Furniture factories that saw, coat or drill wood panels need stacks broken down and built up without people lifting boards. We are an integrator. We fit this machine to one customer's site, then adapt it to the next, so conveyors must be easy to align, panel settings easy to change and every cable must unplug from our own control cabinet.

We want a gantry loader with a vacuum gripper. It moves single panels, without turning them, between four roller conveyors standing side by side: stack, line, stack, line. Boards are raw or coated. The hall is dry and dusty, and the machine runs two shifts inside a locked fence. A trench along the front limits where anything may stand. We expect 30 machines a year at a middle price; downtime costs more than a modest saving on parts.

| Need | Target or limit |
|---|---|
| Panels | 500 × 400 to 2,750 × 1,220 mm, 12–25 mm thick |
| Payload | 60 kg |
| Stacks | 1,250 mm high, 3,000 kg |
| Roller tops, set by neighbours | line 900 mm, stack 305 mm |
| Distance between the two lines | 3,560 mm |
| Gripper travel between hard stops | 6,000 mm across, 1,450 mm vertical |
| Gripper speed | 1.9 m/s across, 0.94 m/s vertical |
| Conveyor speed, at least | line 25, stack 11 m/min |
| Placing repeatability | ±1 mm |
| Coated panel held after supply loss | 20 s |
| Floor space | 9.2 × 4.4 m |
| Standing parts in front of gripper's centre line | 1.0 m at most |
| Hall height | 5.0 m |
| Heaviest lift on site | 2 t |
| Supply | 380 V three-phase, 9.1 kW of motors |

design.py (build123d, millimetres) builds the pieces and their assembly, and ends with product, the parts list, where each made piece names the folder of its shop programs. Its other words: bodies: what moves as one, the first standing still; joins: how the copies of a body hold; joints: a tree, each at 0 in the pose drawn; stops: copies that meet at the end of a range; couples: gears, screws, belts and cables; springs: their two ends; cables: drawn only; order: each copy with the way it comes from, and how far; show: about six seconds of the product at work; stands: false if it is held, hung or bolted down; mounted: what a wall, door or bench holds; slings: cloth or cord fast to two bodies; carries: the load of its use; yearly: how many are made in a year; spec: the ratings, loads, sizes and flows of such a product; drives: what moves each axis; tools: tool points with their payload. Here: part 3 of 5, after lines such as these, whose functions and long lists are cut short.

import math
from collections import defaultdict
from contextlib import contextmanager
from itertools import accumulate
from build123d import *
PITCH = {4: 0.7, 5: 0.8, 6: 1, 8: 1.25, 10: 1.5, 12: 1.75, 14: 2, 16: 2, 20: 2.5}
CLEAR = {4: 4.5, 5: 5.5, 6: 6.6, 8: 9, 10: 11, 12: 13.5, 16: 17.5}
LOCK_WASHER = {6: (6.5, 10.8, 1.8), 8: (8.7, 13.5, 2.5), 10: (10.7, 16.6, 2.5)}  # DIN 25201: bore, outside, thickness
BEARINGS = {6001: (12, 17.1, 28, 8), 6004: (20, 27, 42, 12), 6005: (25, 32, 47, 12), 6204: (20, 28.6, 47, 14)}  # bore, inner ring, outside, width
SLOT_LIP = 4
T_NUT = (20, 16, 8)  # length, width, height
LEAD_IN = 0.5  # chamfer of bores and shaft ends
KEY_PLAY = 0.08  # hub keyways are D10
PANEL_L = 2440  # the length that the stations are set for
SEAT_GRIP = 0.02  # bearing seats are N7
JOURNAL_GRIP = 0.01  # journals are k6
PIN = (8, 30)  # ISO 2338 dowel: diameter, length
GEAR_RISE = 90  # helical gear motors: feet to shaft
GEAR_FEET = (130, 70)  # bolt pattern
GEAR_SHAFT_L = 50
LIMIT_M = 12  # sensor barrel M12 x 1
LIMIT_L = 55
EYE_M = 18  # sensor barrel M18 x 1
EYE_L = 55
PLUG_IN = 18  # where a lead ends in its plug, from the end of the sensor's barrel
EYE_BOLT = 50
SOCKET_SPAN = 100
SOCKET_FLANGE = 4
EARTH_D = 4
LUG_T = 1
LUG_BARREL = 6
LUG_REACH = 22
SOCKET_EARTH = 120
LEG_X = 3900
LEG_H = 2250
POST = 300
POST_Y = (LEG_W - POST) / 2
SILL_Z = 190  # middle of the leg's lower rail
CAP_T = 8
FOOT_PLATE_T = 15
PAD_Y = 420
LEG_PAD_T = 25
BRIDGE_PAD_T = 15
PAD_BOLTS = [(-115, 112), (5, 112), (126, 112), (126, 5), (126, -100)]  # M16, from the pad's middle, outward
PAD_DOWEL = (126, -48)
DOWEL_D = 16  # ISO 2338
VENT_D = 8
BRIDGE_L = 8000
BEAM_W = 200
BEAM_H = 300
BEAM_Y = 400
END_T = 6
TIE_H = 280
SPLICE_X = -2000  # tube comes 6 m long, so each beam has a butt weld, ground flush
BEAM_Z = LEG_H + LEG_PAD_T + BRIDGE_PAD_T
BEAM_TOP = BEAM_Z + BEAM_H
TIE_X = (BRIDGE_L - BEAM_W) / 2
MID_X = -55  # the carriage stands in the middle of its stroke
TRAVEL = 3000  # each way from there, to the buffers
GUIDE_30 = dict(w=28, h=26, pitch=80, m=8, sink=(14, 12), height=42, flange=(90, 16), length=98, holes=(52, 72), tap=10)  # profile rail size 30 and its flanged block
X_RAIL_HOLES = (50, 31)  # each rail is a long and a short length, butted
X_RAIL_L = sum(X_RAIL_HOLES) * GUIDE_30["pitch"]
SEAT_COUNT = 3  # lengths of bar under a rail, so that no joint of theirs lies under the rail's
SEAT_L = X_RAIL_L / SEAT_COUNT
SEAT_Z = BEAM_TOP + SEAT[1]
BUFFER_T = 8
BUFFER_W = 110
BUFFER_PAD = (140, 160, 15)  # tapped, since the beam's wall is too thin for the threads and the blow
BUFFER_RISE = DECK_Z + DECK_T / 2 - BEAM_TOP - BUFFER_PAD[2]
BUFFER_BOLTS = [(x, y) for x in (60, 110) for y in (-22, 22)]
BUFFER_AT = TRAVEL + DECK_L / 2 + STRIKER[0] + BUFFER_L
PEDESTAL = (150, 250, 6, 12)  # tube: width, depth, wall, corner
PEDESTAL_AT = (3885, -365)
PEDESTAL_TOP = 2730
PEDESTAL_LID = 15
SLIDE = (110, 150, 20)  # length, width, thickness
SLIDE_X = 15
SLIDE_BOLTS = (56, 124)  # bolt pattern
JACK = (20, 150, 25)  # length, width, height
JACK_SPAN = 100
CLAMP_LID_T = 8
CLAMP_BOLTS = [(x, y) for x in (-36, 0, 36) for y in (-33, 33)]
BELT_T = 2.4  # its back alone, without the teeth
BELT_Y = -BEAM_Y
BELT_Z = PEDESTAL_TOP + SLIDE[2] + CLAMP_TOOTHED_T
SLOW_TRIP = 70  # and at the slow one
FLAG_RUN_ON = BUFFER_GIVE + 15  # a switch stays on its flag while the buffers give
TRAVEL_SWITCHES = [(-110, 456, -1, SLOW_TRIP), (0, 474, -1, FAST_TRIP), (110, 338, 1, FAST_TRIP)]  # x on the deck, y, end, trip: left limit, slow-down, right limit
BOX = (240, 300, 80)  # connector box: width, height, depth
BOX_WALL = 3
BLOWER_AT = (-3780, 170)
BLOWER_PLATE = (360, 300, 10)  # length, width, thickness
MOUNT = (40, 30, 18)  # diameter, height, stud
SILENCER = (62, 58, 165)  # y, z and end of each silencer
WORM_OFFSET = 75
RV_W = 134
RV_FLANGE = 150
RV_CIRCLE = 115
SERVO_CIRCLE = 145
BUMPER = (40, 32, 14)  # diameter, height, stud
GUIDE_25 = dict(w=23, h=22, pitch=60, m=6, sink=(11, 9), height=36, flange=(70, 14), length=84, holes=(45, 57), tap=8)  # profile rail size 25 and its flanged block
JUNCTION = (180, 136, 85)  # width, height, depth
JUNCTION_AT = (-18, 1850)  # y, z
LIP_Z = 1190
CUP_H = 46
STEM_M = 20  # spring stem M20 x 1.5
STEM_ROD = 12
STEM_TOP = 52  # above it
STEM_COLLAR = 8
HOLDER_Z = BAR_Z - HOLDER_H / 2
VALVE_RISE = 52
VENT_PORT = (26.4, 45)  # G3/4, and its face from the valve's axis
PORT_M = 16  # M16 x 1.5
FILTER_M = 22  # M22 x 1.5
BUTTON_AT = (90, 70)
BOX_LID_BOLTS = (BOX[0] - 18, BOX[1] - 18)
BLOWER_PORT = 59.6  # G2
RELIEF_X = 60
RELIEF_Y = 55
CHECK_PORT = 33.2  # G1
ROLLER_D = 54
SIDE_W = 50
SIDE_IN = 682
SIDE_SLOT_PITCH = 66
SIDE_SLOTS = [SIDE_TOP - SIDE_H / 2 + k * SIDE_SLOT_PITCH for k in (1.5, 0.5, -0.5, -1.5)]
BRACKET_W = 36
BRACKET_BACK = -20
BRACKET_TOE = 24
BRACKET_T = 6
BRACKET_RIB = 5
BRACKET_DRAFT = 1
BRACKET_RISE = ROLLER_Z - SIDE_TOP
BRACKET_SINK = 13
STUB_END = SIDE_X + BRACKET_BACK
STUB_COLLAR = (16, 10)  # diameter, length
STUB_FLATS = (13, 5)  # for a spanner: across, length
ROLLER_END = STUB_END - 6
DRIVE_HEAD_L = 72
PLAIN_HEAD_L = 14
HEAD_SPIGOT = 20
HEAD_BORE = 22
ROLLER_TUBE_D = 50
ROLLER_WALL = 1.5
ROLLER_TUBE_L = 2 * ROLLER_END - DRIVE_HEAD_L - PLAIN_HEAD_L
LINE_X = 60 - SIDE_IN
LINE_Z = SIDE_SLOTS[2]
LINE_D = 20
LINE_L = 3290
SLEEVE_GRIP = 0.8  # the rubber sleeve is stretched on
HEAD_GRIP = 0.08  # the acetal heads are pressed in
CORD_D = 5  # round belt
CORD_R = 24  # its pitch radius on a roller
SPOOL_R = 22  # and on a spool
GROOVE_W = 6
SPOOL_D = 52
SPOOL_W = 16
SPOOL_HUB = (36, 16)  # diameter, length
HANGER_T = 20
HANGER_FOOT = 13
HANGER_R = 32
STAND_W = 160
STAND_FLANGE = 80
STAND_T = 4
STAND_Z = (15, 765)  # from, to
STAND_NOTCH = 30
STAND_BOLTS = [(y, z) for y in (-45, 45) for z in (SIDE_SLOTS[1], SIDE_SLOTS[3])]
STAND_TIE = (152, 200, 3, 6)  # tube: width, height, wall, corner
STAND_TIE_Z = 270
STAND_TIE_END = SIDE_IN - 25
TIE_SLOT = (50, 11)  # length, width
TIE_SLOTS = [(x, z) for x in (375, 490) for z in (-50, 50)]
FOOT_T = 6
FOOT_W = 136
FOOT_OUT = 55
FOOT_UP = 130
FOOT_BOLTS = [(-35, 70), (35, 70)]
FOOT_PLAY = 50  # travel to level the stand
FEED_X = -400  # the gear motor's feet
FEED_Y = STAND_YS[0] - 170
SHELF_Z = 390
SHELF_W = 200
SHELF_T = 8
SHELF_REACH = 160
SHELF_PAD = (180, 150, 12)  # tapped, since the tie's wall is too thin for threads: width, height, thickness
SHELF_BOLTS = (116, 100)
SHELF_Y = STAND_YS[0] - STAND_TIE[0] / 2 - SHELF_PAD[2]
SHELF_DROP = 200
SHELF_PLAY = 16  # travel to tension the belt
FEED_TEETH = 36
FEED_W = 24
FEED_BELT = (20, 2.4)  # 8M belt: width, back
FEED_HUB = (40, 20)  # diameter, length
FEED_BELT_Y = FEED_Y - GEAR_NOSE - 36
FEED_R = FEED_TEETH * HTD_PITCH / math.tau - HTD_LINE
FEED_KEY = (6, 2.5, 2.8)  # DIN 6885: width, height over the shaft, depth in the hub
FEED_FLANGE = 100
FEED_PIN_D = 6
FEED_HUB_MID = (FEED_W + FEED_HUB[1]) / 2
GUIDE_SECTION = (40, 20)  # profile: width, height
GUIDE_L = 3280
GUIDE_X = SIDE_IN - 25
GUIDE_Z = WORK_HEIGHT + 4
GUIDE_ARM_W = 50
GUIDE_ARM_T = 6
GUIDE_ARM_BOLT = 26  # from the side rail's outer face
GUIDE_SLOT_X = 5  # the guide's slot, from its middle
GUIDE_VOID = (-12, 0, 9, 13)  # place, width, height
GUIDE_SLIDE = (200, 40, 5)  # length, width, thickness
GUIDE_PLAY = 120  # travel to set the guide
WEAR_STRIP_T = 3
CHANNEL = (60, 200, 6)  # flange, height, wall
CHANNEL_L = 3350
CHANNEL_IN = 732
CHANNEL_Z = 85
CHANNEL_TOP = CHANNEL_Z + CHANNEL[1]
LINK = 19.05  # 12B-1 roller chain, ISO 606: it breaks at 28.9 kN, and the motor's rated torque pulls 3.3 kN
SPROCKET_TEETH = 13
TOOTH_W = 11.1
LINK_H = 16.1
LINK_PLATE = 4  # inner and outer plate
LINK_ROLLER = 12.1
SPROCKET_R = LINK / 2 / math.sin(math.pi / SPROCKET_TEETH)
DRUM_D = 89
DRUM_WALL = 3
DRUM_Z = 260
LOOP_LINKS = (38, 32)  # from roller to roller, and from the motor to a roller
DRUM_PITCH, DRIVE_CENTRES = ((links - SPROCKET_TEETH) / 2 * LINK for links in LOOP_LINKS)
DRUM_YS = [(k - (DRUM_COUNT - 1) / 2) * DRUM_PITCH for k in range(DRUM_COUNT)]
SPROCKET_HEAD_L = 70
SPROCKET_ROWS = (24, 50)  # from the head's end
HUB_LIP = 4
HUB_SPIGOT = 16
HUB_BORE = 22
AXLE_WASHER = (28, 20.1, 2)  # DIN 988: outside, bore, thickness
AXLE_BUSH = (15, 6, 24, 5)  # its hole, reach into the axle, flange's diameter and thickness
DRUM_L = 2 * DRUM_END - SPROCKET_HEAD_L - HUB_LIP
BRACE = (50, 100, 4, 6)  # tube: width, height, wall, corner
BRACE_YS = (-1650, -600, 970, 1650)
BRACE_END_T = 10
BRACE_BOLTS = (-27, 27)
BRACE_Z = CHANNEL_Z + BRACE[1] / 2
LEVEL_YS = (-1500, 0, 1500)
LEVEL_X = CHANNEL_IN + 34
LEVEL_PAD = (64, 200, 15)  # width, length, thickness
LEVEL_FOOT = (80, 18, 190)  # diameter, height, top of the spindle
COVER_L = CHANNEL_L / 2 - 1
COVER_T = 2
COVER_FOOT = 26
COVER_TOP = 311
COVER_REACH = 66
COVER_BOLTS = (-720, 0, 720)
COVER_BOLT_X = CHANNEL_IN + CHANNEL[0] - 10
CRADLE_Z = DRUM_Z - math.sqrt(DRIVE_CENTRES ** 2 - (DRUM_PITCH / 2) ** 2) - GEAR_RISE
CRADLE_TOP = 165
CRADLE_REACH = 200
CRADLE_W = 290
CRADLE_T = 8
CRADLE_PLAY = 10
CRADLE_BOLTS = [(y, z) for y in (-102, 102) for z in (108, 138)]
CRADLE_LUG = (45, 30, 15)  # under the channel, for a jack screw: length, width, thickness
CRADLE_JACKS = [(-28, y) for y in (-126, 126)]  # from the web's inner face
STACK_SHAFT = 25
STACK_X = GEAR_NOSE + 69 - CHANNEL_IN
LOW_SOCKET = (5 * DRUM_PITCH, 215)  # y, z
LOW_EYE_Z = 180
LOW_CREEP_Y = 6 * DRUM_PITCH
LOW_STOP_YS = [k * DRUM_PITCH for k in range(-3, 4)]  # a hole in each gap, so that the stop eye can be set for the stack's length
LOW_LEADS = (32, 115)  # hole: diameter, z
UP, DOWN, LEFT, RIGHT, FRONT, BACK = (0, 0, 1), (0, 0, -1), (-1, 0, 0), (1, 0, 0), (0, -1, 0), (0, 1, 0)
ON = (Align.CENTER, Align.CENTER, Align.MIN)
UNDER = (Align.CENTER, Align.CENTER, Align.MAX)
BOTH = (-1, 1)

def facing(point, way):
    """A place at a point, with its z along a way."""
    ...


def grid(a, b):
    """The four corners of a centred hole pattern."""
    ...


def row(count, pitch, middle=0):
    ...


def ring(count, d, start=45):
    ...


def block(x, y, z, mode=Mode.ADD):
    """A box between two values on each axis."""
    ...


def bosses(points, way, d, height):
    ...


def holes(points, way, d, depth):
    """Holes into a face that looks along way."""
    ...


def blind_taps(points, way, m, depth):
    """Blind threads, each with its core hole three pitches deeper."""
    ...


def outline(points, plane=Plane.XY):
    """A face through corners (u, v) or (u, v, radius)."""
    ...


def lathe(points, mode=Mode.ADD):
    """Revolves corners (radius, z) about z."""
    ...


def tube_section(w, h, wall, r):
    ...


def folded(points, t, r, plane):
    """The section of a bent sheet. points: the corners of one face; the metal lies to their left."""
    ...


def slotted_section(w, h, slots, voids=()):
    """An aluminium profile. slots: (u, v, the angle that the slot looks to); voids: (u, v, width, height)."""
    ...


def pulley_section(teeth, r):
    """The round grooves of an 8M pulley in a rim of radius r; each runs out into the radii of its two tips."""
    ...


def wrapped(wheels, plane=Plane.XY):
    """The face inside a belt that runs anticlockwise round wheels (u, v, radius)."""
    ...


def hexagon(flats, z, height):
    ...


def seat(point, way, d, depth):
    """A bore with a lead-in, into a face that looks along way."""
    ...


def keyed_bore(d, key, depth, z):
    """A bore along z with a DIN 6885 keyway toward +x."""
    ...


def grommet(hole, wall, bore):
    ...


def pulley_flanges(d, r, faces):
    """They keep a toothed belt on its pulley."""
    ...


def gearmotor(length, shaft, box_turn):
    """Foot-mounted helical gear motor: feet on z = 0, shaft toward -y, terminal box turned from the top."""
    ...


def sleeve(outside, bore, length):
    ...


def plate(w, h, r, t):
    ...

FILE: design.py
def make_roller_bracket():
    """A die casting: flat back toward the roller, two ribs outward, and a tongue for the rail's slot."""
    half, face, top = BRACKET_W / 2, BRACKET_BACK + BRACKET_T + 2, BRACKET_RISE + 16
    with BuildPart() as part:
        extrude(outline([(BRACKET_BACK - 5, -half), (BRACKET_TOE, -half), (BRACKET_TOE, half), (BRACKET_BACK - 5, half)]), top, taper=BRACKET_DRAFT)
        block((BRACKET_BACK - 6, BRACKET_BACK), (-half, half), (0, top), Mode.SUBTRACT)
        inside = half - BRACKET_RIB - 1
        extrude(outline([(face, -inside), (40, -inside), (40, inside), (face, inside)], Plane.XY.offset(BRACKET_T)), top, taper=-BRACKET_DRAFT, mode=Mode.SUBTRACT)
        fillet([edge for edge in part.edges() if edge.is_interior], 1.5)
        slope = [(BRACKET_TOE + 2, BRACKET_T + 2), (4, 36, 50), (-5, top + 1), (40, top + 1), (40, BRACKET_T + 2)]
        extrude(outline(slope, Plane.XZ), half, both=True, mode=Mode.SUBTRACT)
        crown = [(-half - 1, -1), (half + 1, -1), (half + 1, top - 1, half), (-half - 1, top - 1, half)]
        extrude(outline(crown, Plane.YZ), 40, both=True, mode=Mode.INTERSECT)
        for y in BOTH:
            block((-3.9, 3.9), (y * 8, y * 16), (-2.5, 0))
        holes([(0, 0, BRACKET_T)], UP, CLEAR[8], BRACKET_T)
        holes([(0, 0, BRACKET_RISE)], RIGHT, BRACKET_SINK, -BRACKET_BACK - BRACKET_T)
        holes([(0, 0, BRACKET_RISE)], RIGHT, CLEAR[6], -BRACKET_BACK)
    return part.part


def make_roller_tube():
    return sleeve(ROLLER_TUBE_D, ROLLER_TUBE_D - 2 * ROLLER_WALL, ROLLER_TUBE_L)


def make_roller_sleeve():
    return sleeve(ROLLER_D, ROLLER_TUBE_D - SLEEVE_GRIP, ROLLER_TUBE_L)


def roller_head(length, groove=None):
    """z = 0 is the outer end, which holds the bearing; the spigot is knurled."""
    _, _, outside, width = BEARINGS[6001]
    r, spigot, end = ROLLER_D / 2, (ROLLER_TUBE_D + HEAD_GRIP) / 2 - ROLLER_WALL, length + HEAD_SPIGOT
    with BuildPart() as part:
        lathe([(HEAD_BORE / 2, 0), (r - 1, 0), (r, 1), (r, length), (spigot, length), (spigot, end - 1), (spigot - 1, end), (HEAD_BORE / 2, end)])
        seat((0, 0, 0), DOWN, outside - HEAD_GRIP, STUB_COLLAR[1] - (STUB_END - ROLLER_END) + width)
        if groove:
            lathe(belt_groove(CORD_R, groove, r), Mode.SUBTRACT)
    return part.part


def belt_groove(radius, z, outside):
    half = GROOVE_W / 2
    return [(outside + 1, z - half), (radius - CORD_D / 2, z - half, half - 0.01), (radius - CORD_D / 2, z + half, half - 0.01), (outside + 1, z + half)]


def make_drive_head():
    return roller_head(DRIVE_HEAD_L, ROLLER_END + LINE_X)


def make_plain_head():
    return roller_head(PLAIN_HEAD_L)


def make_stub_axle():
    (collar, length), (bore, _, _, width) = STUB_COLLAR, BEARINGS[6001]
    end, r = length + width + 1, (bore + JOURNAL_GRIP) / 2
    with BuildPart() as part:
        lathe([(3, 0), (collar / 2 - LEAD_IN, 0), (collar / 2, LEAD_IN), (collar / 2, length), (r, length), (r, end - LEAD_IN), (r - LEAD_IN, end), (3, end)])
        for s in BOTH:
            block((s * STUB_FLATS[0] / 2, s * collar), (-collar, collar), (0, STUB_FLATS[1]), Mode.SUBTRACT)
    return part.part


def make_line_shaft():
    with BuildPart() as part:
        Cylinder(LINE_D / 2, LINE_L)
        holes([(LINE_D / 2, 0, -FEED_BELT_Y - FEED_HUB_MID)], RIGHT, FEED_PIN_D, LINE_D)
    return part.part


def make_spring_pin():
    return sleeve(FEED_PIN_D, FEED_PIN_D - 2.4, FEED_HUB[0])


def make_spool():
    r, (hub, length), half = SPOOL_D / 2, SPOOL_HUB, SPOOL_W / 2
    bore = LINE_D / 2 + 0.025
    with BuildPart() as part:
        lathe([(bore + LEAD_IN, -half), (r - 1, -half), (r, 1 - half), (r, half), (hub / 2, half), (hub / 2, half + length - 1), (hub / 2 - 1, half + length),
               (bore, half + length), (bore, LEAD_IN - half)])
        lathe(belt_groove(SPOOL_R, 0, r), Mode.SUBTRACT)
        holes([(hub / 2, 0, half + length / 2)], RIGHT, 6, hub / 2)
    return part.part


def make_shaft_hanger():
    """The bearing's axis is z; the foot lies on the side rail, toward -x."""
    back, reach, (_, between, outside, width) = -SIDE_IN - LINE_X, SIDE_SLOT_PITCH + 14, BEARINGS[6004]
    toe = back + HANGER_FOOT
    with BuildPart() as part:
        extrude(outline([(back, -reach), (toe, -reach), (toe, -HANGER_R, 10), (HANGER_R, -HANGER_R, HANGER_R - 1), (HANGER_R, HANGER_R, HANGER_R - 1),
                         (toe, HANGER_R, 10), (toe, reach), (back, reach)]), HANGER_T)
        seat((0, 0, HANGER_T), UP, outside - SEAT_GRIP, width)
        holes([(0, 0, HANGER_T)], UP, outside - 6, HANGER_T)
        holes([(toe, s * SIDE_SLOT_PITCH, HANGER_T / 2) for s in BOTH], RIGHT, CLEAR[8], HANGER_FOOT)
    return part.part


def make_stand_post():
    """A channel with its web at x = 0, notched for the line shaft."""
    half, (low, high) = STAND_W / 2, STAND_Z
    with BuildPart() as part:
        extrude(folded([(STAND_FLANGE, half), (0, half), (0, -half), (STAND_FLANGE, -half)], STAND_T, STAND_T, Plane.XY.offset(low)), high - low)
        with BuildSketch(Plane.XZ):
            with Locations((SIDE_IN + LINE_X + STAND_NOTCH, LINE_Z)):
                SlotCenterToCenter(2 * STAND_NOTCH, 2 * STAND_NOTCH)
        extrude(amount=half, both=True, mode=Mode.SUBTRACT)
        holes([(0, y, z) for y, z in STAND_BOLTS], LEFT, CLEAR[8], STAND_T)
        holes([(0, y, z) for y, z in FOOT_BOLTS], LEFT, CLEAR[12], STAND_T)
    return part.part


def make_stand_tie():
    with BuildPart() as part:
        extrude(tube_section(*STAND_TIE), STAND_TIE_END, both=True)
        holes([(0, -STAND_TIE[1] / 2, 0)], FRONT, VENT_D, STAND_TIE[2])
    return part.part


def make_slotted_tie():
    """The far stand's tie, slotted for a motor's shelf at that end."""
    with BuildPart() as part:
        add(make_stand_tie())
        with BuildSketch(Plane.YZ):
            with Locations(*[(z, x) for x, z in TIE_SLOTS]):
                SlotOverall(*TIE_SLOT, rotation=90)
        extrude(amount=STAND_TIE[0], both=True, mode=Mode.SUBTRACT)
    return part.part


def make_shelf_pad():
    w, h, t = SHELF_PAD
    with BuildPart() as part:
        add(plate(w, h, 6, t))
        holes([(x, z, t) for x, z in grid(*SHELF_BOLTS)], UP, 10, t)
    return part.part


def make_stand_foot():
    with BuildPart() as part:
        extrude(folded([(-FOOT_OUT, 0), (STAND_T + FOOT_T, 0), (STAND_T + FOOT_T, FOOT_UP)], FOOT_T, 8, Plane.XZ), FOOT_W / 2, both=True)
        with BuildSketch(Plane.YZ.offset(STAND_T)):
            with Locations(*FOOT_BOLTS):
                SlotCenterToCenter(FOOT_PLAY, CLEAR[12], rotation=90)
        extrude(amount=FOOT_T, mode=Mode.SUBTRACT)
        holes([(18 - FOOT_OUT, 0, FOOT_T)], UP, CLEAR[12], FOOT_T)
    return part.part


def make_motor_shelf():
    """y = 0 lies on the stand's pad, z = 0 is the shelf's top."""
    with BuildPart() as part:
        extrude(folded([(0, -SHELF_DROP), (0, 0), (-SHELF_REACH, 0)], SHELF_T, 12, Plane.YZ), SHELF_W / 2, both=True)
        with BuildSketch():  # slots to tension the belt
            with Locations((0, FEED_Y - SHELF_Y)):
                with GridLocations(*GEAR_FEET, 2, 2):
                    SlotCenterToCenter(SHELF_PLAY, CLEAR[8])
        extrude(amount=-SHELF_T, mode=Mode.SUBTRACT)
        holes([(x, 0, STAND_TIE_Z - SHELF_Z + z) for x, z in grid(*SHELF_BOLTS)], BACK, CLEAR[10], SHELF_T)
    return part.part


def make_shelf_gusset():
    a, b = SHELF_REACH - SHELF_T - 10, SHELF_DROP - SHELF_T - 20
    with BuildPart() as part:
        extrude(outline([(0, -16), (-16, 0), (-a, 0), (-a, -10), (-10, -b), (0, -b)]), SHELF_T)
    return part.part


def make_feed_gearmotor():
    return gearmotor(300, LINE_D, 0)


def make_feed_output():
    """The gearmotor's shaft, from z = 0 at its nose."""
    with BuildPart() as part:
        Cylinder(LINE_D / 2, GEAR_SHAFT_L, align=ON)
        Cylinder(LINE_D / 2, 49.9, align=UNDER)
        block((0, LINE_D / 2 + FEED_KEY[1]), (-2.99, 2.99), (6, GEAR_SHAFT_L - 4))
    return part.part


def plain_pulley():
    hub, length = FEED_HUB
    with BuildPart() as part:
        extrude(pulley_section(FEED_TEETH, FEED_R), FEED_W / 2, both=True)
        bosses([(0, 0, FEED_W / 2)], UP, hub, length)
        seat((0, 0, FEED_W / 2 + length), UP, LINE_D + 0.05, FEED_W + length)
    return part.part


def make_line_pulley():
    with BuildPart() as part:
        add(plain_pulley())
        holes([(FEED_HUB[0] / 2, 0, FEED_HUB_MID)], RIGHT, FEED_PIN_D, FEED_HUB[0])
    return part.part

def make_feed_pulley():
    hub, length = FEED_HUB
    with BuildPart() as part:
        add(plain_pulley())
        block((0, LINE_D / 2 + FEED_KEY[2]), (-(FEED_KEY[0] + KEY_PLAY) / 2, (FEED_KEY[0] + KEY_PLAY) / 2), (-FEED_W / 2, FEED_W / 2 + length), Mode.SUBTRACT)
        holes([(0, hub / 2, FEED_HUB_MID)], BACK, 8, hub / 2)
        pulley_flanges(FEED_FLANGE, FEED_R, (-FEED_W / 2, FEED_W / 2))
    return part.part


def make_feed_belt():
    (width, t), centres = FEED_BELT, [(LINE_X, LINE_Z), (FEED_X, SHELF_Z + GEAR_RISE)]
    with BuildPart() as part:
        extrude(wrapped([(*c, FEED_R + t) for c in centres], Plane.XZ), width / 2, both=True)
        extrude(wrapped([(*c, FEED_R) for c in centres], Plane.XZ), width / 2, both=True, mode=Mode.SUBTRACT)
    return part.part


def make_side_guide():
    w, h = GUIDE_SECTION
    with BuildPart() as part:
        extrude(slotted_section(w, h, [(GUIDE_SLOT_X, h / 2, 90)], [GUIDE_VOID]), GUIDE_L / 2, both=True)
    return part.part


def make_guide_cap():
    u, v, w, h = GUIDE_VOID
    with BuildPart() as part:
        add(plate(*GUIDE_SECTION, 2.5, 4))
        with Locations((u, v, -8)):
            add(plate(w, h, w / 6, 8))
    return part.part


def make_wear_strip():
    with BuildPart() as part:
        Box(WEAR_STRIP_T, GUIDE_L, GUIDE_SECTION[1] - 5)
    return part.part


def make_guide_arm():
    """x = 0 lies on the side rail's outer face."""
    under = GUIDE_Z + GUIDE_SECTION[1] - GUIDE_ARM_T
    with BuildPart() as part:
        extrude(folded([(-GUIDE_ARM_BOLT - 20, under), (0, under), (0, SIDE_SLOTS[2] - 25)], GUIDE_ARM_T, 6, Plane.XZ), GUIDE_ARM_W / 2, both=True)
        holes([(0, 0, z) for z in (SIDE_SLOTS[0], SIDE_SLOTS[2])], LEFT, CLEAR[8], GUIDE_ARM_T)
        holes([(-GUIDE_ARM_BOLT, 0, under)], DOWN, CLEAR[8], GUIDE_ARM_T)
    return part.part


def make_guide_slide():
    """About the guide's screw; its slot sets the guide for the panel's width."""
    (length, w, t), start = GUIDE_SLIDE, SIDE_IN + SIDE_W - GUIDE_ARM_BOLT - GUIDE_X - GUIDE_SLOT_X
    with BuildPart() as part:
        with BuildSketch():
            with Locations((length / 2 - 15, 0)):
                RectangleRounded(length, w, 4)
            Circle(CLEAR[8] / 2, mode=Mode.SUBTRACT)
            with Locations((start + GUIDE_PLAY / 2, 0)):
                SlotCenterToCenter(GUIDE_PLAY, CLEAR[8], mode=Mode.SUBTRACT)
        extrude(amount=t)
    return part.part


# ---------------------------------------------------------------- low conveyors

def channel(side):
    """Along y, the web's inner face on x = 0 and the flanges toward side."""
    (w, h, t), out = CHANNEL, (side, 0, 0)
    corners = [(0, 0), (w, 0), (w, t), (t, t), (t, h - t), (w, h - t), (w, h), (0, h)]
    with BuildPart() as part:
        extrude(outline([(side * u, CHANNEL_Z + v) for u, v in corners], Plane.XZ), CHANNEL_L / 2, both=True)
        holes([(side * t, y, DRUM_Z) for y in DRUM_YS], out, AXLE_BUSH[0], t)
        holes([(side * t, y, BRACE_Z + z) for y in BRACE_YS for z in BRACE_BOLTS], out, CLEAR[10], t)
        holes([(side * (LEVEL_X - CHANNEL_IN), y, CHANNEL_Z) for y in LEVEL_YS], DOWN, CLEAR[16], t)
    return part.part


def cover_bolts():
    return [s * CHANNEL_L / 4 + y for s in BOTH for y in COVER_BOLTS]


def make_chain_channel():
    t = CHANNEL[2]
    with BuildPart() as part:
        add(channel(-1))
        holes([(0, y, z) for y, z in CRADLE_BOLTS], RIGHT, CLEAR[10], t)
        holes([(x, y, CHANNEL_Z) for x, y in CRADLE_JACKS], DOWN, 8, t)
        holes([(CHANNEL_IN - COVER_BOLT_X, y, CHANNEL_TOP) for y in cover_bolts()], UP, 6, t)
    return part.part


def make_plain_channel():
    t, (y, z) = CHANNEL[2], LOW_SOCKET
    with BuildPart() as part:
        add(channel(1))
        holes([(0, v, LOW_EYE_Z) for v in (-LOW_CREEP_Y, *LOW_STOP_YS, LOW_CREEP_Y)], LEFT, CLEAR[8], t)
        holes([(0, v, z) for v in row(2, SOCKET_SPAN, y)], LEFT, CLEAR[8], t)
        holes([(0, y + SOCKET_EARTH, z)], LEFT, 6, t)
        holes([(0, y, LOW_LEADS[1])], LEFT, LOW_LEADS[0], t)
    return part.part


def make_channel_grommet():
    return grommet(LOW_LEADS[0], CHANNEL[2], LOW_LEADS[0] - 6)


def make_axle_washer():
    return sleeve(*AXLE_WASHER)


def make_brace():
    with BuildPart() as part:
        extrude(tube_section(*BRACE), CHANNEL_IN - BRACE_END_T, both=True)
    return part.part


def make_brace_end():
    with BuildPart() as part:
        add(plate(*BRACE[:2], BRACE[3], BRACE_END_T))
        holes([(0, z, BRACE_END_T) for z in BRACE_BOLTS], UP, 10, BRACE_END_T)
    return part.part


def make_level_pad():
    w, length, t = LEVEL_PAD
    with BuildPart() as part:
        add(plate(w, length, 6, t))
        holes([(0, 0, t)], UP, 16, t)
    return part.part


def make_levelling_foot():
    d, h, top = LEVEL_FOOT
    with BuildPart() as part:
        lathe([(0, 0), (d / 2, 0), (d / 2, 7), (16, h), (8, h), (8, top), (0, top)])
        hexagon(19, h, 12)
    return part.part


def make_drum_tube():
    return sleeve(DRUM_D, DRUM_D - 2 * DRUM_WALL, DRUM_L)


def hub_outline(start):
    """From the flange at z = start, round the spigot that is welded into the tube, to the axle's hole."""
    r, spigot, end = DRUM_D / 2, DRUM_D / 2 - DRUM_WALL - 0.2, start + HUB_LIP + HUB_SPIGOT
    return [(r - LEAD_IN, start), (r, start + LEAD_IN), (r, start + HUB_LIP), (spigot, start + HUB_LIP), (spigot, end - 1), (spigot - 1, end), (HUB_BORE / 2, end)]


def hub_seat():
    _, _, outside, width = BEARINGS[6204]
    seat((0, 0, 0), DOWN, outside - SEAT_GRIP, width)
    holes([(0, 0, 0)], DOWN, outside - 7, width + 1)


def make_drum_hub():
    with BuildPart() as part:
        lathe([(HUB_BORE / 2, 0), *hub_outline(0)])
        hub_seat()
    return part.part


def sprocket(z):
    with BuildSketch(Plane.XY.offset(z - TOOTH_W / 2)) as teeth:
        Circle(SPROCKET_R + 3.5)
        with PolarLocations(SPROCKET_R, SPROCKET_TEETH):
            Circle(LINK_ROLLER / 2 + 0.3, mode=Mode.SUBTRACT)
    extrude(teeth.sketch, TOOTH_W)


def make_sprocket_head():
    barrel, start = SPROCKET_R - LINK_H / 2, SPROCKET_HEAD_L - HUB_LIP
    with BuildPart() as part:
        for z in SPROCKET_ROWS:
            sprocket(z)
        bosses([(0, 0, 0)], UP, 2 * barrel, start)
        holes([(0, 0, 0)], DOWN, HUB_BORE, start)
        lathe([(HUB_BORE / 2, start), *hub_outline(start)])
        hub_seat()
    return part.part


def make_drum_axle():
    """Each end is bored for the bush that carries it, and tapped behind that."""
    deep = AXLE_BUSH[1] + 1
    with BuildPart() as part:
        Cylinder(BEARINGS[6204][0] / 2, 2 * CHANNEL_IN)
        for way in (UP, DOWN):
            holes([(0, 0, way[2] * CHANNEL_IN)], way, AXLE_BUSH[0], deep)
            blind_taps([(0, 0, way[2] * (CHANNEL_IN - deep))], way, 10, 22)
    return part.part


def make_axle_bush():
    """Its flange lies on the web's outer face, z = 0; its spigot goes through the web into the axle."""
    hole, reach, flange, t = AXLE_BUSH
    bore, r, end = CLEAR[10] / 2, hole / 2 - 0.05, -CHANNEL[2] - reach
    with BuildPart() as part:
        lathe([(bore, end), (r - LEAD_IN, end), (r, end + LEAD_IN), (r, 0), (flange / 2, 0), (flange / 2, t), (bore, t)])
    return part.part


def roller_chain(centres):
    """Side plates round sprockets in the xy plane, and the rollers of the free runs."""
    band = lambda r: wrapped([(*c, r) for c in centres])
    runs = band(SPROCKET_R).edges().filter_by(GeomType.LINE)
    with BuildPart() as part:
        for z in (-TOOTH_W / 2 - 0.3 - LINK_PLATE, TOOTH_W / 2 + 0.3):
            extrude(Pos(0, 0, z) * (band(SPROCKET_R + LINK_H / 2) - band(SPROCKET_R - LINK_H / 2)), LINK_PLATE, dir=UP)
        with Locations(*[run @ (0.5 + s / run.length) for run in runs for s in row(int(run.length / LINK) - 2, LINK)]):
            Cylinder(LINK_ROLLER / 2, TOOTH_W + 1)
    return part.part


def make_link_chain():
    return roller_chain([(0, 0), (DRUM_PITCH, 0)])


def make_drive_chain():
    return roller_chain([(0, 0), (DRIVE_CENTRES, 0)])


def make_motor_cradle():
    """x = 0 lies on the channel's web."""
    t = CRADLE_T
    with BuildPart() as part:
        extrude(folded([(0, CRADLE_TOP), (0, CRADLE_Z - t), (CRADLE_REACH, CRADLE_Z - t)], t, 12, Plane.XZ), CRADLE_W / 2, both=True)
        with BuildSketch(Plane.YZ):  # slots to tension the drive chains
            with Locations(*CRADLE_BOLTS):
                SlotCenterToCenter(CRADLE_PLAY, CLEAR[10], rotation=90)
        extrude(amount=t, mode=Mode.SUBTRACT)
        holes([(STACK_X + CHANNEL_IN + x, y, CRADLE_Z) for y, x in grid(*GEAR_FEET)], UP, 8, t)
    return part.part


def make_cradle_lug():
    with BuildPart() as part:
        Box(*CRADLE_LUG, align=UNDER)
    return part.part


def make_stack_gearmotor():
    return gearmotor(390, STACK_SHAFT, 90)


def make_stack_output():
    with BuildPart() as part:
        Cylinder(STACK_SHAFT / 2, GEAR_SHAFT_L, align=ON)
        Cylinder(STACK_SHAFT / 2, 49.9, align=UNDER)
        block((0, STACK_SHAFT / 2 + 3), (-3.99, 3.99), (6, GEAR_SHAFT_L - 4))
    return part.part


def make_motor_sprocket():
    """A row of teeth for each drive chain, about z = 0, and a set screw opposite the key."""
    barrel, span = SPROCKET_R - LINK_H / 2, SPROCKET_ROWS[1] - SPROCKET_ROWS[0]
    half = span / 2 + TOOTH_W / 2 + 2
    with BuildPart() as part:
        for z in row(2, span):
            sprocket(z)
        bosses([(0, 0, -half)], UP, 2 * barrel, 2 * half)
        keyed_bore(STACK_SHAFT + 0.02, 8, 3.3, (-half, half))
        holes([(-barrel, 0, 0)], LEFT, 8, barrel)
    return part.part


def make_chain_cover():
    """Along y; x = 0 lies over the web's inner face."""
    edge, riser = -CHANNEL[0], COVER_FOOT - CHANNEL[0]
    with BuildPart() as part:
        extrude(folded([(edge, CHANNEL_TOP), (riser, CHANNEL_TOP), (riser, COVER_TOP), (COVER_REACH, COVER_TOP)], COVER_T, 2, Plane.XZ), COVER_L / 2, both=True)
        holes([(CHANNEL_IN - COVER_BOLT_X, y, CHANNEL_TOP) for y in COVER_BOLTS], DOWN, CLEAR[6], COVER_T)
    return part.part


# ---------------------------------------------------------------- the parts list

STEEL, SHEET, SHAFTING, FREE_CUTTING = "mild steel S235", "steel DC01", "steel C45", "free-cutting steel 11SMnPb30"
ALUMINIUM, PROFILE = "aluminium 6061-T6", "aluminium 6063-T6"
WHITE, BLUE, ORANGE, BLACK = "#e9e7e1 paint", "#2c2e50 paint", "#f47b16 paint", "#1b1b20 paint"
CABLE, POWER_CABLE, FEEDBACK_CABLE, EARTH, HOSE = "black rubber", "#d9651e plastic", "#55565a plastic", "green-yellow plastic", "#8b858c plastic"
ZINC, ANODISED, BLACKENED, BLACK_PLASTIC = "zinc steel", "anodised aluminium", "blackened steel", "#17171c plastic"
STANDARD = {"Cap screw": "ISO4762", "Hex bolt": "ISO4017", "Set screw": "ISO4026", "Nut": "ISO4032", "Lock nut": "ISO7040", "Lock washer": "wedge-lock washer pair DIN 25201"}
PIECES = {}


def made(material, finish, *names, **more):
    for name in names:
        PIECES[name] = {"folder": name.lower().replace(" ", "_"), "material": material, "finish": finish, **more}


def bought(name, sold_as, material, finish, grams=None, **more):
    PIECES[name] = {"bought": sold_as, "material": material, "finish": finish, **({"grams": grams} if grams else {}), **more}


def threads(points, way, m, depth, male=False, pitch=None):
    """The threads of a bought part, from a face that looks along way."""
    return [{"male": male, "d": m, "pitch": pitch or PITCH[m], "from": list(p), "to": list(Vector(p) - Vector(way) * depth)} for p in points]


bought("Slot nut", "T-slot nut M8, slot 8", "steel", ZINC, threads=threads([(0, 0, 0)], UP, 8, T_NUT[2]))
bought("Earth nut", "earthing T-slot nut M8, slot 8, with teeth that cut the anodising", "steel", ZINC, threads=threads([(0, 0, 0)], UP, 8, T_NUT[2]))
bought("Limit switch", "inductive proximity switch M12 24 V PNP, flush, range 4 mm, with plug", "brass", "#2a3550 plastic", 35, threads=threads([(0, 0, LIMIT_L)], UP, LIMIT_M, LIMIT_L, True, 1))
bought("Photo eye", "photoelectric sensor M18 24 V PNP, background suppression, two switch points set from 20 to 500 mm, with plug", "ABS", "#2a3550 plastic", 40, threads=threads([(0, 0, EYE_L)], UP, EYE_M, EYE_L, True, 1))
bought("Motor socket", "keyed mains inlet connector 400 V 16 A, 6 power and 6 signal poles and earth, with three cable glands", "aluminium", "#77797c paint", 280)
bought("Earth lug M6", "earth lug: crimp ring terminal M6, 6 mm2, DIN 46234", "brass", "nickel")
bought("Earth lug M8", "earth lug: crimp ring terminal M8, 6 mm2, DIN 46234", "brass", "nickel")
PIECES["Switch nut"] = {"bought": "ISO4035 M12x1"}
bought("Eye nut", "lock nut M18 x 1 for a sensor", "brass", "nickel", threads=threads([(0, 0, 4)], UP, EYE_M, 4, False, 1))
made(STEEL, ZINC, "Eye bracket", "Eye arm")
made(STEEL, WHITE, "Post", "Service post", "Leg rail", "Foot plate", "Post cap", "Leg pad", "Bridge pad", "Front beam", "Rear beam", "Beam cap", "Bridge tie",
     "Front beam end", "Rear beam end", "Rail seat", "Pedestal", "Pedestal lid", "Jack block", "Switch flag", "Long flag", "Blower plate", "Buffer pad")
made(STEEL, ZINC, "Buffer bracket", "Buffer gusset", "Belt slide", "Clamp plate")
PIECES["Dowel"] = {"bought": f"ISO2338 {DOWEL_D}x40"}
PIECES["Small dowel"] = {"bought": f"ISO2338 {PIN[0]}x{PIN[1]}"}
bought("Travel rail", "profile guide rail HGR30, 4000 long, one end ground for a butt joint", "steel", "#6b6260 steel")
bought("Short rail", "profile guide rail HGR30, 2480 long, one end ground for a butt joint", "steel", "#6b6260 steel")
bought("Buffer", "conical rubber buffer 96 x 80, 400 J in 55 mm, M12 stud", "rubber", "black rubber", 450, threads=threads([(0, 0, 0)], UP, 12, 28, True))
bought("Toothed plate", "belt clamp plate 8M-50", "aluminium", "aluminium")
TRAVEL_BELT = "open-ended polyurethane toothed belt 8M-50, high-flex steel cord"
bought("Travel belt", TRAVEL_BELT, "TPU", "#f2f0ea plastic")
made(STEEL, WHITE, "Deck", "Deck rib", "Striker", "Guide wall", "Wall gusset", "Rear tower cheek", "Front tower cheek", "Chain arm", "Arm cap", "Bumper post")
made(ALUMINIUM, ANODISED, "Rear head cheek", "Front head cheek", "Head tie", "Idler")
made(SHAFTING, BLACKENED, "Travel shaft", "Lift shaft", "Idler axle")
made(f"{SHAFTING}, teeth induction hardened", BLACKENED, "Pinion")
bought("Travel pulley", "flanged toothed pulley HTD 48-8M-50, bore 28 H7 with keyway", "steel", BLACKENED)
made(FREE_CUTTING, ZINC, "Travel spacer", "Lift spacer", "Idler spacer", "Bearing washer", "Hub washer")
REDUCER = "servo worm reducer, 75 centres, 10:1, 28 hollow shaft, 130 motor flange, with lip seals"
bought("Reducer case", REDUCER, "aluminium", "#9c9ea1 paint", 5600,
       threads=threads([(u, v, 0) for u, v in ring(4, RV_CIRCLE)], UP, 8, 14) + threads([(u, v, -RV_W) for u, v in ring(4, RV_CIRCLE)], DOWN, 8, 14)
       + threads([(-RV_FLANGE, WORM_OFFSET + u, v - RV_W / 2) for u, v in ring(4, SERVO_CIRCLE)], LEFT, 8, 18))
bought("Reducer wheel", REDUCER, "bronze", "steel", 2400)
bought("Reducer worm", REDUCER, "steel", "steel", 1800)
TRAVEL_MOTOR = "AC servo motor 380 V 2 kW 3000 rpm 6.4 N m, multi-turn absolute encoder"
LIFT_MOTOR = "AC servo motor 380 V 3 kW 3000 rpm 9.5 N m, absolute encoder, 24 V spring brake 16 N m"
bought("Travel servo", TRAVEL_MOTOR, "aluminium", BLACK, 7500)
bought("Travel rotor", TRAVEL_MOTOR, "steel", "steel", 3000)
bought("Lift servo", LIFT_MOTOR, "aluminium", BLACK, 10500)
bought("Lift rotor", LIFT_MOTOR, "steel", "steel", 3500)
bought("Long key", "parallel key DIN 6885 A 8x7x50", "steel", "steel")
bought("Short key", "parallel key DIN 6885 A 8x7x28", "steel", "steel")
bought("Switch hub", "M12 sensor distributor 24 V, four ports, with plugs", "PA6", "#d9b31c plastic", 130)
bought("Omega loop", TRAVEL_BELT, "TPU", "#f2f0ea plastic")
bought("Bumper", "rubber buffer 40 x 32, 9 kN, M8 stud", "rubber", "black rubber", 70, threads=threads([(0, 0, 0)], UP, 8, BUMPER[2], True))


def block_threads(size):
    return threads([(x, y, size["height"]) for x, y in grid(*size["holes"])], UP, size["tap"], size["flange"][1])


bought("Travel block", "flanged guide block HGW30CC with double wipers", "steel", "#4b4a48 steel", 1160, threads=block_threads(GUIDE_30))
made(STEEL, "#d6d0cb paint", "Ram tube", "Rail strip", "Datum strip", "Rack seat", "Ram foot", "Ram stop", "Ram flag", "Chain cleat")
made(STEEL, "#8f8d8c paint", "Neck plate", "Neck side", "Neck end", "Neck sole")
made(PROFILE, ANODISED, "Spine", "Cross bar", "Cup bar", "Manifold")
made(PROFILE, "black anodised aluminium", "Cup holder")
made("aluminium 5052-H32", ANODISED, "Manifold end")
made(STEEL, ZINC, "Cup nut bar", "Bar hanger")
made("stainless steel 304", "stainless steel", "Stem spring")
bought("Rack", "rack module 2, 24 x 24, cut to 1625, induction hardened and ground", "steel", BLACKENED)
bought("Lift rail", "profile guide rail HGR25, 2080 long", "steel", "steel")
bought("Lift block", "flanged guide block HGW25CC with double wipers", "steel", "#4b4a48 steel", 590, threads=block_threads(GUIDE_25))
bought("Junction box", "junction box 180 x 136 x 85 with glands and 16 terminals", "ABS", "#cfc8c4 plastic", 520,
       threads=threads([(JUNCTION_AT[0] + u, v, JUNCTION[2]) for u, v in grid(JUNCTION[0] - 16, JUNCTION[1] - 16)], UP, 4, 14))
bought("Grommet", "rubber grommet for a 16 hole in a 5 wall", "rubber", "black rubber")
bought("Junction lid", "lid for junction box 180 x 136", "ABS", "#cfc8c4 plastic")
bought("Bar cap", "profile end cap 30 x 40", "PA6", BLACK_PLASTIC)
bought("Cross cap", "profile end cap 40 x 80", "PA6", BLACK_PLASTIC)
STEM = "cup stem M20 x 1.5, 30 stroke, hollow rod, without spring"
bought("Stem guide", STEM, "aluminium", "nickel", threads=threads([(0, 0, STEM_TOP)], UP, STEM_M, STEM_TOP, True, 1.5))
bought("Stem rod", STEM, "steel", "nickel", threads=threads([(0, 0, LIP_Z + CUP_H - HOLDER_Z)], UP, STEM_ROD, 12, True, 1) + threads([(0, 0, STEM_TOP + STEM_COLLAR)], UP, 10, STEM_COLLAR, False, 1))
PIECES["Stem nut"] = {"bought": "ISO4035 M20x1.5"}
bought("Suction cup", "flat suction cup 80 mm, nitrile, with M12 x 1 insert", "rubber NBR", "#7d7772 rubber", 50, threads=threads([(0, 0, CUP_H)], UP, STEM_ROD, 13, False, 1))
bought("Stem elbow", "push-in elbow M10 x 1 with O-ring and self-closing flow valve, 8 mm tube", "PA6", BLACK_PLASTIC, threads=threads([(0, 0, 0)], UP, 10, 7, True, 1))
bought("Zone fitting", "push-in fitting M16 x 1.5 with O-ring, 12 mm tube", "brass", "nickel", threads=threads([(0, 0, 0)], UP, PORT_M, 8, True, 1.5))
bought("Zone valve", "solenoid vacuum valve 24 V 5 W, normally open, with eight-way distributor", "aluminium", BLACK, 350)
bought("Inner zone valve", "solenoid vacuum valve 24 V 5 W, normally open, with six-way distributor", "aluminium", BLACK, 350)
VALVE = "3/2 solenoid vacuum valve DN25, normally open, opens the cups to its G3/4 vent port when shut, coil 24 V 15 W with plug"
bought("Vacuum valve", VALVE, "brass", "brass", 1900, threads=threads([(-VENT_PORT[1], 0, VALVE_RISE)], LEFT, VENT_PORT[0], 14, False, 1.814))
bought("Valve coil", VALVE, "PA6", "#b9b6b4 plastic", 350)
bought("Vent filter", "sintered vent filter G3/4", "brass", "brass", 90, threads=threads([(0, 0, 0)], UP, VENT_PORT[0], 12, True, 1.814))
bought("Vacuum filter", "inline vacuum filter 150, M22 x 1.5 port with O-ring", "aluminium", "#8d9094 paint", 700, threads=threads([(0, 0, 0)], UP, FILTER_M, 8, True, 1.5))
bought("Vacuum switch", "vacuum switch 24 V PNP, M10 x 1 port with O-ring", "ABS", "#5f8fb5 plastic", 60, threads=threads([(0, 0, 0)], UP, 10, 8, True, 1))
made(SHEET, WHITE, "Chain tray", "Duct")
bought("Blower", "side-channel blower 380 V 1.5 kW, 255 m3/h, 220 mbar, with silencers", "aluminium", "#9d958c paint", 23000,
       threads=threads([(SILENCER[2], SILENCER[0], SILENCER[1])], RIGHT, BLOWER_PORT, 20, False, 2.309))
bought("Blower mount", "rubber mount 40 x 30, two M8 studs", "rubber", "black rubber", 70, threads=threads([(0, 0, 0)], UP, 8, 10, True) + threads([(0, 0, MOUNT[1] + MOUNT[2])], UP, 8, MOUNT[2], True))
bought("Relief valve", "vacuum relief valve 200 mbar on a G2 tee with a G1 branch", "PA6", BLACK_PLASTIC, 320,
       threads=threads([(0, 0, 0)], RIGHT, BLOWER_PORT, 16, True, 2.309) + threads([(RELIEF_X, RELIEF_Y, 0)], BACK, CHECK_PORT, 20, False, 2.309))
bought("Check valve", "non-return valve for vacuum G1, soft seat, with hose clamp", "PA6", BLACK_PLASTIC, 140, threads=threads([(0, 0, 0)], UP, CHECK_PORT, 16, True, 2.309))
bought("Connector box", "terminal box 240 x 300 x 80 with seven glands, earth stud and a partition: three keyed mains inlet sockets 400 V 32 A on one side; on the other, "
       "five keyed signal sockets for the two encoders, the switches, the gripper with its 24 V supply inlet, and the stop circuit", "steel", WHITE, 4200,
       threads=threads([(u, v, BOX[2] - BOX_WALL) for u, v in grid(*BOX_LID_BOLTS)], UP, 4, 10))
bought("Connector lid", "lid with gasket for terminal box 240 x 300", "steel", WHITE, threads=threads([(*BUTTON_AT, BOX_WALL)], UP, 22, BOX_WALL, False, 1.5))
bought("Stop button", "emergency stop button 22 mm, two break contacts 24 V", "PA6", "#c0281e plastic", 60, threads=threads([(0, 0, 0)], UP, 22, 12, True, 1.5))
bought("Travel chain", "energy chain 45 x 125, R150, with dividers, end brackets and tie combs", "PA6", BLACK_PLASTIC)
bought("Lift chain", "energy chain 45 x 100, R160, with dividers, end brackets and tie combs", "PA6", BLACK_PLASTIC)
made(PROFILE, ANODISED, "Side rail", "Side guide")
made(STEEL, ZINC, "Nut bar", "Roller tube", "Guide arm", "Guide slide")
made("phenolic laminate", "#7a3428 plastic", "Wear strip")
bought("Guide cap", "profile end cap 20 x 40", "PA6", BLACK_PLASTIC)
made(STEEL, BLUE, "Stand post", "Stand tie", "Slotted tie", "Stand foot", "Shelf pad", "Motor shelf", "Shelf gusset")
made("aluminium A380", "aluminium", "Roller bracket")
made("rubber", "#b4aca8 rubber", "Roller sleeve")
made("acetal (POM)", "#c8c4bf plastic", "Drive head", "Plain head")
made(ALUMINIUM, "aluminium", "Spool", "Shaft hanger")
bought("Feed pulley", "flanged toothed pulley HTD 36-8M-20, bore 20 with keyway and M8 tapped hole", "aluminium", "aluminium", threads=threads([(0, FEED_HUB[0] / 2, FEED_HUB_MID)], BACK, 8, 10))
bought("Line pulley", "toothed pulley HTD 36-8M-20, bore 20 with a 6 mm cross hole", "aluminium", "aluminium")
made(FREE_CUTTING, ZINC, "Stub axle", "Axle bush")
made("hardened shaft steel", "steel", "Line shaft")
bought("Spring pin", "spring pin ISO 8752 6x40", "spring steel", BLACKENED)
bought("Feed belt", "toothed belt 800-8M-20", "rubber", "black rubber")
FEED_UNIT = "helical gear motor 380 V 0.55 kW 7.5:1, 187 rpm"
bought("Feed gearmotor", FEED_UNIT, "aluminium", BLACK, 11500)
bought("Feed output", FEED_UNIT, "steel", "steel", 250)
made(STEEL, "#dcdad4 paint", "Chain channel", "Plain channel", "Brace", "Brace end", "Level pad", "Motor cradle", "Cradle lug")
made(STEEL, ZINC, "Drum tube", "Drum hub")
made("hardened shaft steel", "steel", "Drum axle")
made(SHEET, ORANGE, "Chain cover")
bought("Levelling foot", "levelling foot 80, M16 x 160", "steel", BLACKENED, threads=threads([(0, 0, LEVEL_FOOT[2])], UP, 16, 160, True))
bought("Sprocket head", "weld-in conveyor roller head for 89 tube, two sprockets 12B 13 teeth, seat for 6204", STEEL, ZINC)  # bought bare, plated with its roller
bought("Axle washer", "support washer DIN 988 S20x28x2", "steel", "steel")
bought("Channel grommet", "rubber grommet for a 32 hole in a 6 wall", "rubber", "black rubber")
bought("Link chain", f"roller chain 12B-1, {LOOP_LINKS[0]} links", "steel", BLACKENED)
bought("Drive chain", f"roller chain 12B-1, {LOOP_LINKS[1]} links", "steel", BLACKENED)
bought("Motor sprocket", "double sprocket for two single chains 12B, 13 teeth, bore 25 with keyway", "steel", BLACKENED, threads=threads([(LINK_H / 2 - SPROCKET_R, 0, 0)], LEFT, 8, 19))
STACK_UNIT = "helical gear motor 380 V 0.75 kW 30:1, 47 rpm, with 24 V spring brake"
bought("Stack gearmotor", STACK_UNIT, "aluminium", BLACK, 17000)
bought("Stack output", STACK_UNIT, "steel", "steel", 390)


# ---------------------------------------------------------------- laying out: places, bodies, joins and the order of assembly

PLACES, BODIES = defaultdict(list), defaultdict(list, frame=[])
JOINS, JOINTS, COUPLES, STOPS, DRIVES, SPRINGS, SLINGS, CABLES, MOUNTED, CARRIES, TOOLS, ORDER = ([] for _ in range(12))
_frames, _bodies, _benches = [Location()], ["frame"], [ORDER]


@contextmanager
def within(place=Location(), body=None):
    """What follows is placed in a sub-assembly's own coordinates, and moves with that body."""
    _frames.append(_frames[-1] * place)
    _bodies.append(body or _bodies[-1])
    yield
    _frames.pop()
    _bodies.pop()


@contextmanager
def bench(name, way=UP, travel=100, path=None):
    """What follows is built aside, then fitted as one."""
    _benches.append([])
    yield
    steps = _benches.pop()
    _benches[-1].append({"group": name, "steps": steps})
    step(["@" + name], way, travel, path)


def spot(point):
    return [round(v, 3) for v in (_frames[-1] * Pos(*point)).position]


def heading(way):
    return [round(b - a, 3) for a, b in zip(spot((0, 0, 0)), spot(way))]


def copy(piece, place, body=None):
    PLACES[piece].append(_frames[-1] * place)
    name = f"{piece}-{len(PLACES[piece])}"
    BODIES[body or _bodies[-1]].append(name)
    return name


def step(names, way=UP, travel=100, path=None):
    if isinstance(way, str):
        how = {"in_place": way}
    else:
        how = {"path": [heading(move) for move in path]} if path else {"from": heading(way), "travel": travel}
    _benches[-1].append({"put": list(names), **(how if _benches[-1] else {})})


def put(piece, places, way=UP, travel=100, body=None, path=None, to=None, by="weld"):
    """Fits one copy, or a list of them, from a way; to: what each is welded (or otherwise joined) to."""
    names = [copy(piece, p, body) for p in (places if isinstance(places, list) else [places])]
    step(names, way, travel, path)
    JOINS.extend([name, other, by] for name in names for other in ([to] if isinstance(to, str) else to or []))
    return names if isinstance(places, list) else names[0]


def screws(m, length, points, way, kind="Cap screw", body=None, then=None, locked=False):
    """then: the move that brings a screw to its hole, where it has no straight way in. locked: on a wedge-lock washer; all others get threadlocker."""
    piece, path = f"{kind} M{m}x{length}", then and [tuple(Vector(way) * (length + 2)), then]
    PIECES[piece] = {"bought": f"{STANDARD[kind]} M{m}x{length}"}
    if locked:
        bought(f"Lock washer M{m}", f"{STANDARD['Lock washer']} for M{m}", "steel", ZINC)
        put(f"Lock washer M{m}", [facing(p, way) for p in points], way, length + 2, body, path)
        points = [Vector(p) + Vector(way) * LOCK_WASHER[m][2] for p in points]
    return put(piece, [facing(p, way) for p in points], way, length + 2, body, path)


def nuts(m, points, way, travel=25, then=None, kind="Lock nut"):
    PIECES[f"{kind} M{m}"] = {"bought": f"{STANDARD[kind]} M{m}"}
    return put(f"{kind} M{m}", [facing(p, way) for p in points], way, travel, path=then and [tuple(Vector(way) * travel), then])


def slot_nuts(points, way, along, travel, earth=None):
    """Nuts slid in from a profile's end, the farthest first. points lie on the face that looks along way; earth: the one that takes an earthing nut."""
    for p in sorted(points, key=lambda p: Vector(p).dot(Vector(along))):
        put("Earth nut" if p == earth else "Slot nut", Location(Plane(Vector(p) - Vector(way) * SLOT_LIP, x_dir=along, z_dir=way)), along, travel)


def bearing(number, place, way, housing, shaft_body, housing_body, travel=30):
    """A sealed ball bearing pressed into its housing; gives the inner ring."""
    for side in ("Inner", "Outer"):
        PIECES[f"{side} ring {number}"] = {"bought": f"BEARING {number}"}
    rings = copy(f"Inner ring {number}", place, shaft_body), copy(f"Outer ring {number}", place, housing_body)
    step(rings, way, travel)
    JOINS.append([rings[1], housing, "press"])
    return rings[0]


def cable(d, finish, *through):
    """through: (body, point, heading), in the coordinates at hand."""
    CABLES.append({"d": d, "finish": finish, "through": [[body, spot(point), heading(way)] for body, point, way in through]})


def eye_plug(bracket, looks):
    """Where the lead enters a sensor that looks up (1) or down (-1), about its bracket."""
    t, reach = bracket
    return reach, 0, -t / 2 - looks * (EYE_L / 2 + PLUG_IN)


def photo_eye(piece, bracket, looks, length):
    t, reach = bracket
    put(piece, Pos(), RIGHT)
    screws(8, length, [(t, 0, -EYE_BOLT)], RIGHT)
    put("Photo eye", facing((reach, 0, (looks * EYE_L - t) / 2), (0, 0, -looks)), UP, 80)
    put("Eye nut", Pos(reach, 0, 0), UP, 60)


def earth_bond(m, length, start):
    """An earth screw of its own, with its lug and the lead that comes from start. It bonds through a thread left bare, or in a profile through an earthing nut."""
    put(f"Earth lug M{m}", Pos(), UP, 15)
    screws(m, length, [(0, 0, LUG_T)], UP, locked=True)
    cable(EARTH_D, EARTH, ("frame", *start), ("frame", (LUG_REACH, 0, LUG_BARREL / 2), LEFT))


def motor_socket(length, earth):
    """A conveyor's inlet, earthed to the face that it stands on. earth: that screw's size and length."""
    put("Motor socket", Pos())
    screws(8, length, [(s * SOCKET_SPAN / 2, 0, SOCKET_FLANGE) for s in BOTH], UP, then=(0, 0, 60))
    with within(Pos(SOCKET_EARTH, 0, 0) * Rot(0, 0, 180)):
        earth_bond(*earth, ((SOCKET_EARTH - SOCKET_SPAN / 2 + 10, 0, 38), LEFT))


def stop_eye(middle, pitch):
    """How far behind a conveyor's middle its stop eye stands: in the first gap behind a panel that lies centred under the ram.
    The panel creeps from the front eye on and stops when its rear edge has passed this one. Its front then overhangs the first roller by a quarter."""
    return math.ceil((PANEL_L / 2 - middle) / pitch) * pitch


def joint(name, kind, on, point, axis, **more):
    """A joint that moves the body of the same name."""
    JOINTS.append({"name": name, "type": kind, "on": on, "moves": name, "at": spot(point), "axis": heading(axis), **more})


def fit_portal():
    corner = lambda sx, sy: Pos(sx * LEG_X, sy * PAD_Y, 0)
    for sx, side in zip(BOTH, ("left", "right")):
        with bench(f"{side} leg", UP, 300):
            x, posts, caps = sx * LEG_X, [], []
            rails = [put("Leg rail", Pos(x, 0, SILL_Z) * Rot(90, 0, 0))]
            for sy in BOTH:
                posts.append(put("Service post" if (sx, sy) == (-1, 1) else "Post", Pos(x, sy * POST_Y, FOOT_PLATE_T), (0, sy, 0), to=rails[0]))
                MOUNTED.append(put("Foot plate", Pos(x, sy * POST_Y, 0), DOWN, to=posts[-1]))
                caps.append(put("Post cap", Pos(x, sy * POST_Y, LEG_H - CAP_T), to=posts[-1]))
            head = put("Leg rail", Pos(x, 0, LEG_H - POST / 2) * Rot(90, 0, 0), UP, POST + 20, to=posts)
            for sy, cap in zip(BOTH, caps):
                put("Leg pad", corner(sx, sy) * Pos(0, 0, LEG_H) * outward(sx, sy, LEG_PAD_T), to=[cap, head])
    with bench("bridge", UP, 300):
        front = {1: put("Front beam", Pos(0, -BEAM_Y, BEAM_Z))}
        front[-1] = put("Front beam end", Pos(0, -BEAM_Y, BEAM_Z), LEFT, to=front[1])
        ties = {s: put("Bridge tie", Pos(s * TIE_X, 0, BEAM_Z + TIE_H / 2) * Rot(90, 0, 0), BACK, to=front[s]) for s in BOTH}
        rear = {1: put("Rear beam", Pos(0, BEAM_Y, BEAM_Z), BACK, to=ties[1])}
        rear[-1] = put("Rear beam end", Pos(0, BEAM_Y, BEAM_Z), BACK, to=[ties[-1], rear[1]])
        for sy, lengths in zip(BOTH, (front, rear)):
            for x in row(SEAT_COUNT, SEAT_L, MID_X):
                put("Rail seat", Pos(x, sy * BEAM_Y, BEAM_TOP), to=[lengths[1]] if x - SEAT_L / 2 > SPLICE_X else list(lengths.values()))
            for sx, girder in lengths.items():
                put("Beam cap", facing((sx * (BRIDGE_L / 2 - END_T), sy * BEAM_Y, BEAM_Z + BEAM_H / 2), (sx, 0, 0)), (sx, 0, 0), to=girder)
                put("Bridge pad", corner(sx, sy) * Pos(0, 0, LEG_H + LEG_PAD_T) * outward(sx, sy, BRIDGE_PAD_T), DOWN, to=girder)
                put("Buffer pad", buffer_place(sx, sy), to=girder)
        put("Blower plate", Pos(BLOWER_AT[0], BEAM_Y - BEAM_W / 2 - BLOWER_PLATE[1] / 2, BEAM_Z + TIE_H), to=[ties[-1], rear[-1]])
        for x, y, end, trip in TRAVEL_SWITCHES:
            put("Switch flag" if trip == SLOW_TRIP else "Long flag", Pos(MID_X + x + end * (TRAVEL + (FLAG_RUN_ON - trip) / 2), y, BEAM_TOP), to=rear[end])
        for s in BOTH:
            x, y = s * PEDESTAL_AT[0], PEDESTAL_AT[1]
            tube = put("Pedestal", Pos(x, y, BEAM_TOP), to=front[s])
            lid = put("Pedestal lid", Pos(x, y, PEDESTAL_TOP - PEDESTAL_LID) * outward(s, 1, PEDESTAL_LID), to=tube)
            put("Jack block", Pos(x - s * (PEDESTAL[0] - JACK[0]) / 2, BELT_Y, PEDESTAL_TOP), to=lid)
    for sx in BOTH:
        for sy in BOTH:
            pin = copy("Dowel", corner(sx, sy) * Pos(sx * PAD_DOWEL[0], sy * PAD_DOWEL[1], LEG_H))
            step([pin], UP, 45)
            JOINS.append([pin, f"Leg pad-{(sx + 1) + (sy + 1) // 2 + 1}", "press"])
            screws(16, 35, [(sx * (LEG_X + x), sy * (PAD_Y + y), BEAM_Z) for x, y in PAD_BOLTS], UP)
    for sy in BOTH:  # both lengths are pressed against the seats' datum edge; the front and rear joints are staggered
        for piece, count, end in zip(("Travel rail", "Short rail"), X_RAIL_HOLES, (sy, -sy)):
            put(piece, Pos(MID_X + end * (X_RAIL_L - count * GUIDE_30["pitch"]) / 2, sy * BEAM_Y, SEAT_Z))
        screws(8, 25, [(x, sy * BEAM_Y, SEAT_Z + GUIDE_30["h"] - GUIDE_30["sink"][1]) for x in row(sum(X_RAIL_HOLES), GUIDE_30["pitch"], MID_X)], UP)

def outward(sx, sy, t):
    """Lays a plate of thickness t with its +x and +y toward these sides; one hand is the other turned over."""
    return Location(Plane((0, 0, t if sx != sy else 0), x_dir=(sx, 0, 0), z_dir=(0, 0, sx * sy)))


def buffer_place(sx, sy):
    return Pos(MID_X + sx * BUFFER_AT, sy * BEAM_Y, BEAM_TOP) * Rot(0, 0, 90 - 90 * sx)


def close_travel(strikers):
    """Buffers and belt go on once the carriage is on its rails."""
    for s in BOTH:
        for sy in BOTH:
            with within(buffer_place(s, sy) * Pos(0, 0, BUFFER_PAD[2])):
                with bench(f"buffer {len(PLACES['Buffer']) + 1}"):
                    angle = put("Buffer bracket", Pos())
                    put("Buffer gusset", [Pos(BUFFER_T, k * (BUFFER_W / 2 - 12) + BUFFER_T / 2, BUFFER_T) * Rot(90, 0, 0) for k in BOTH], UP, 120, to=angle)
                    cone = put("Buffer", facing((0, 0, BUFFER_RISE), LEFT), LEFT)
                    nuts(12, [(BUFFER_T, 0, BUFFER_RISE)], RIGHT)
                screws(10, 20, [(x, y, BUFFER_T) for x, y in BUFFER_BOLTS], UP)
        STOPS.append({"joint": "travel", "at": s * TRAVEL, "between": [strikers[s], cone]})
    ends = [Pos(s * (PEDESTAL_AT[0] + SLIDE_X), BELT_Y, PEDESTAL_TOP) * Rot(0, 0, 90 - 90 * s) for s in BOTH]
    for end in ends:  # the jack screws stretch the belt by 10 mm, to 2.4 kN; then the slides are clamped
        with within(end):
            put("Belt slide", Pos())
            screws(10, 35, [(x, y, SLIDE[2]) for x, y in grid(*SLIDE_BOLTS)], UP, locked=True)
            screws(10, 50, [(-SLIDE[0] / 2 - 50, s * JACK_SPAN / 2, SLIDE[2] / 2 + 1) for s in BOTH], LEFT, "Hex bolt")
            put("Toothed plate", Pos(0, 0, SLIDE[2]))
    put("Travel belt", Pos(0, BELT_Y, 0), "threaded")
    for end in ends:
        with within(end * Pos(0, 0, BELT_Z + BELT_T - PEDESTAL_TOP)):
            put("Clamp plate", Pos())
            screws(8, 40, [(x, y, CLAMP_LID_T) for x, y in CLAMP_BOLTS], UP)
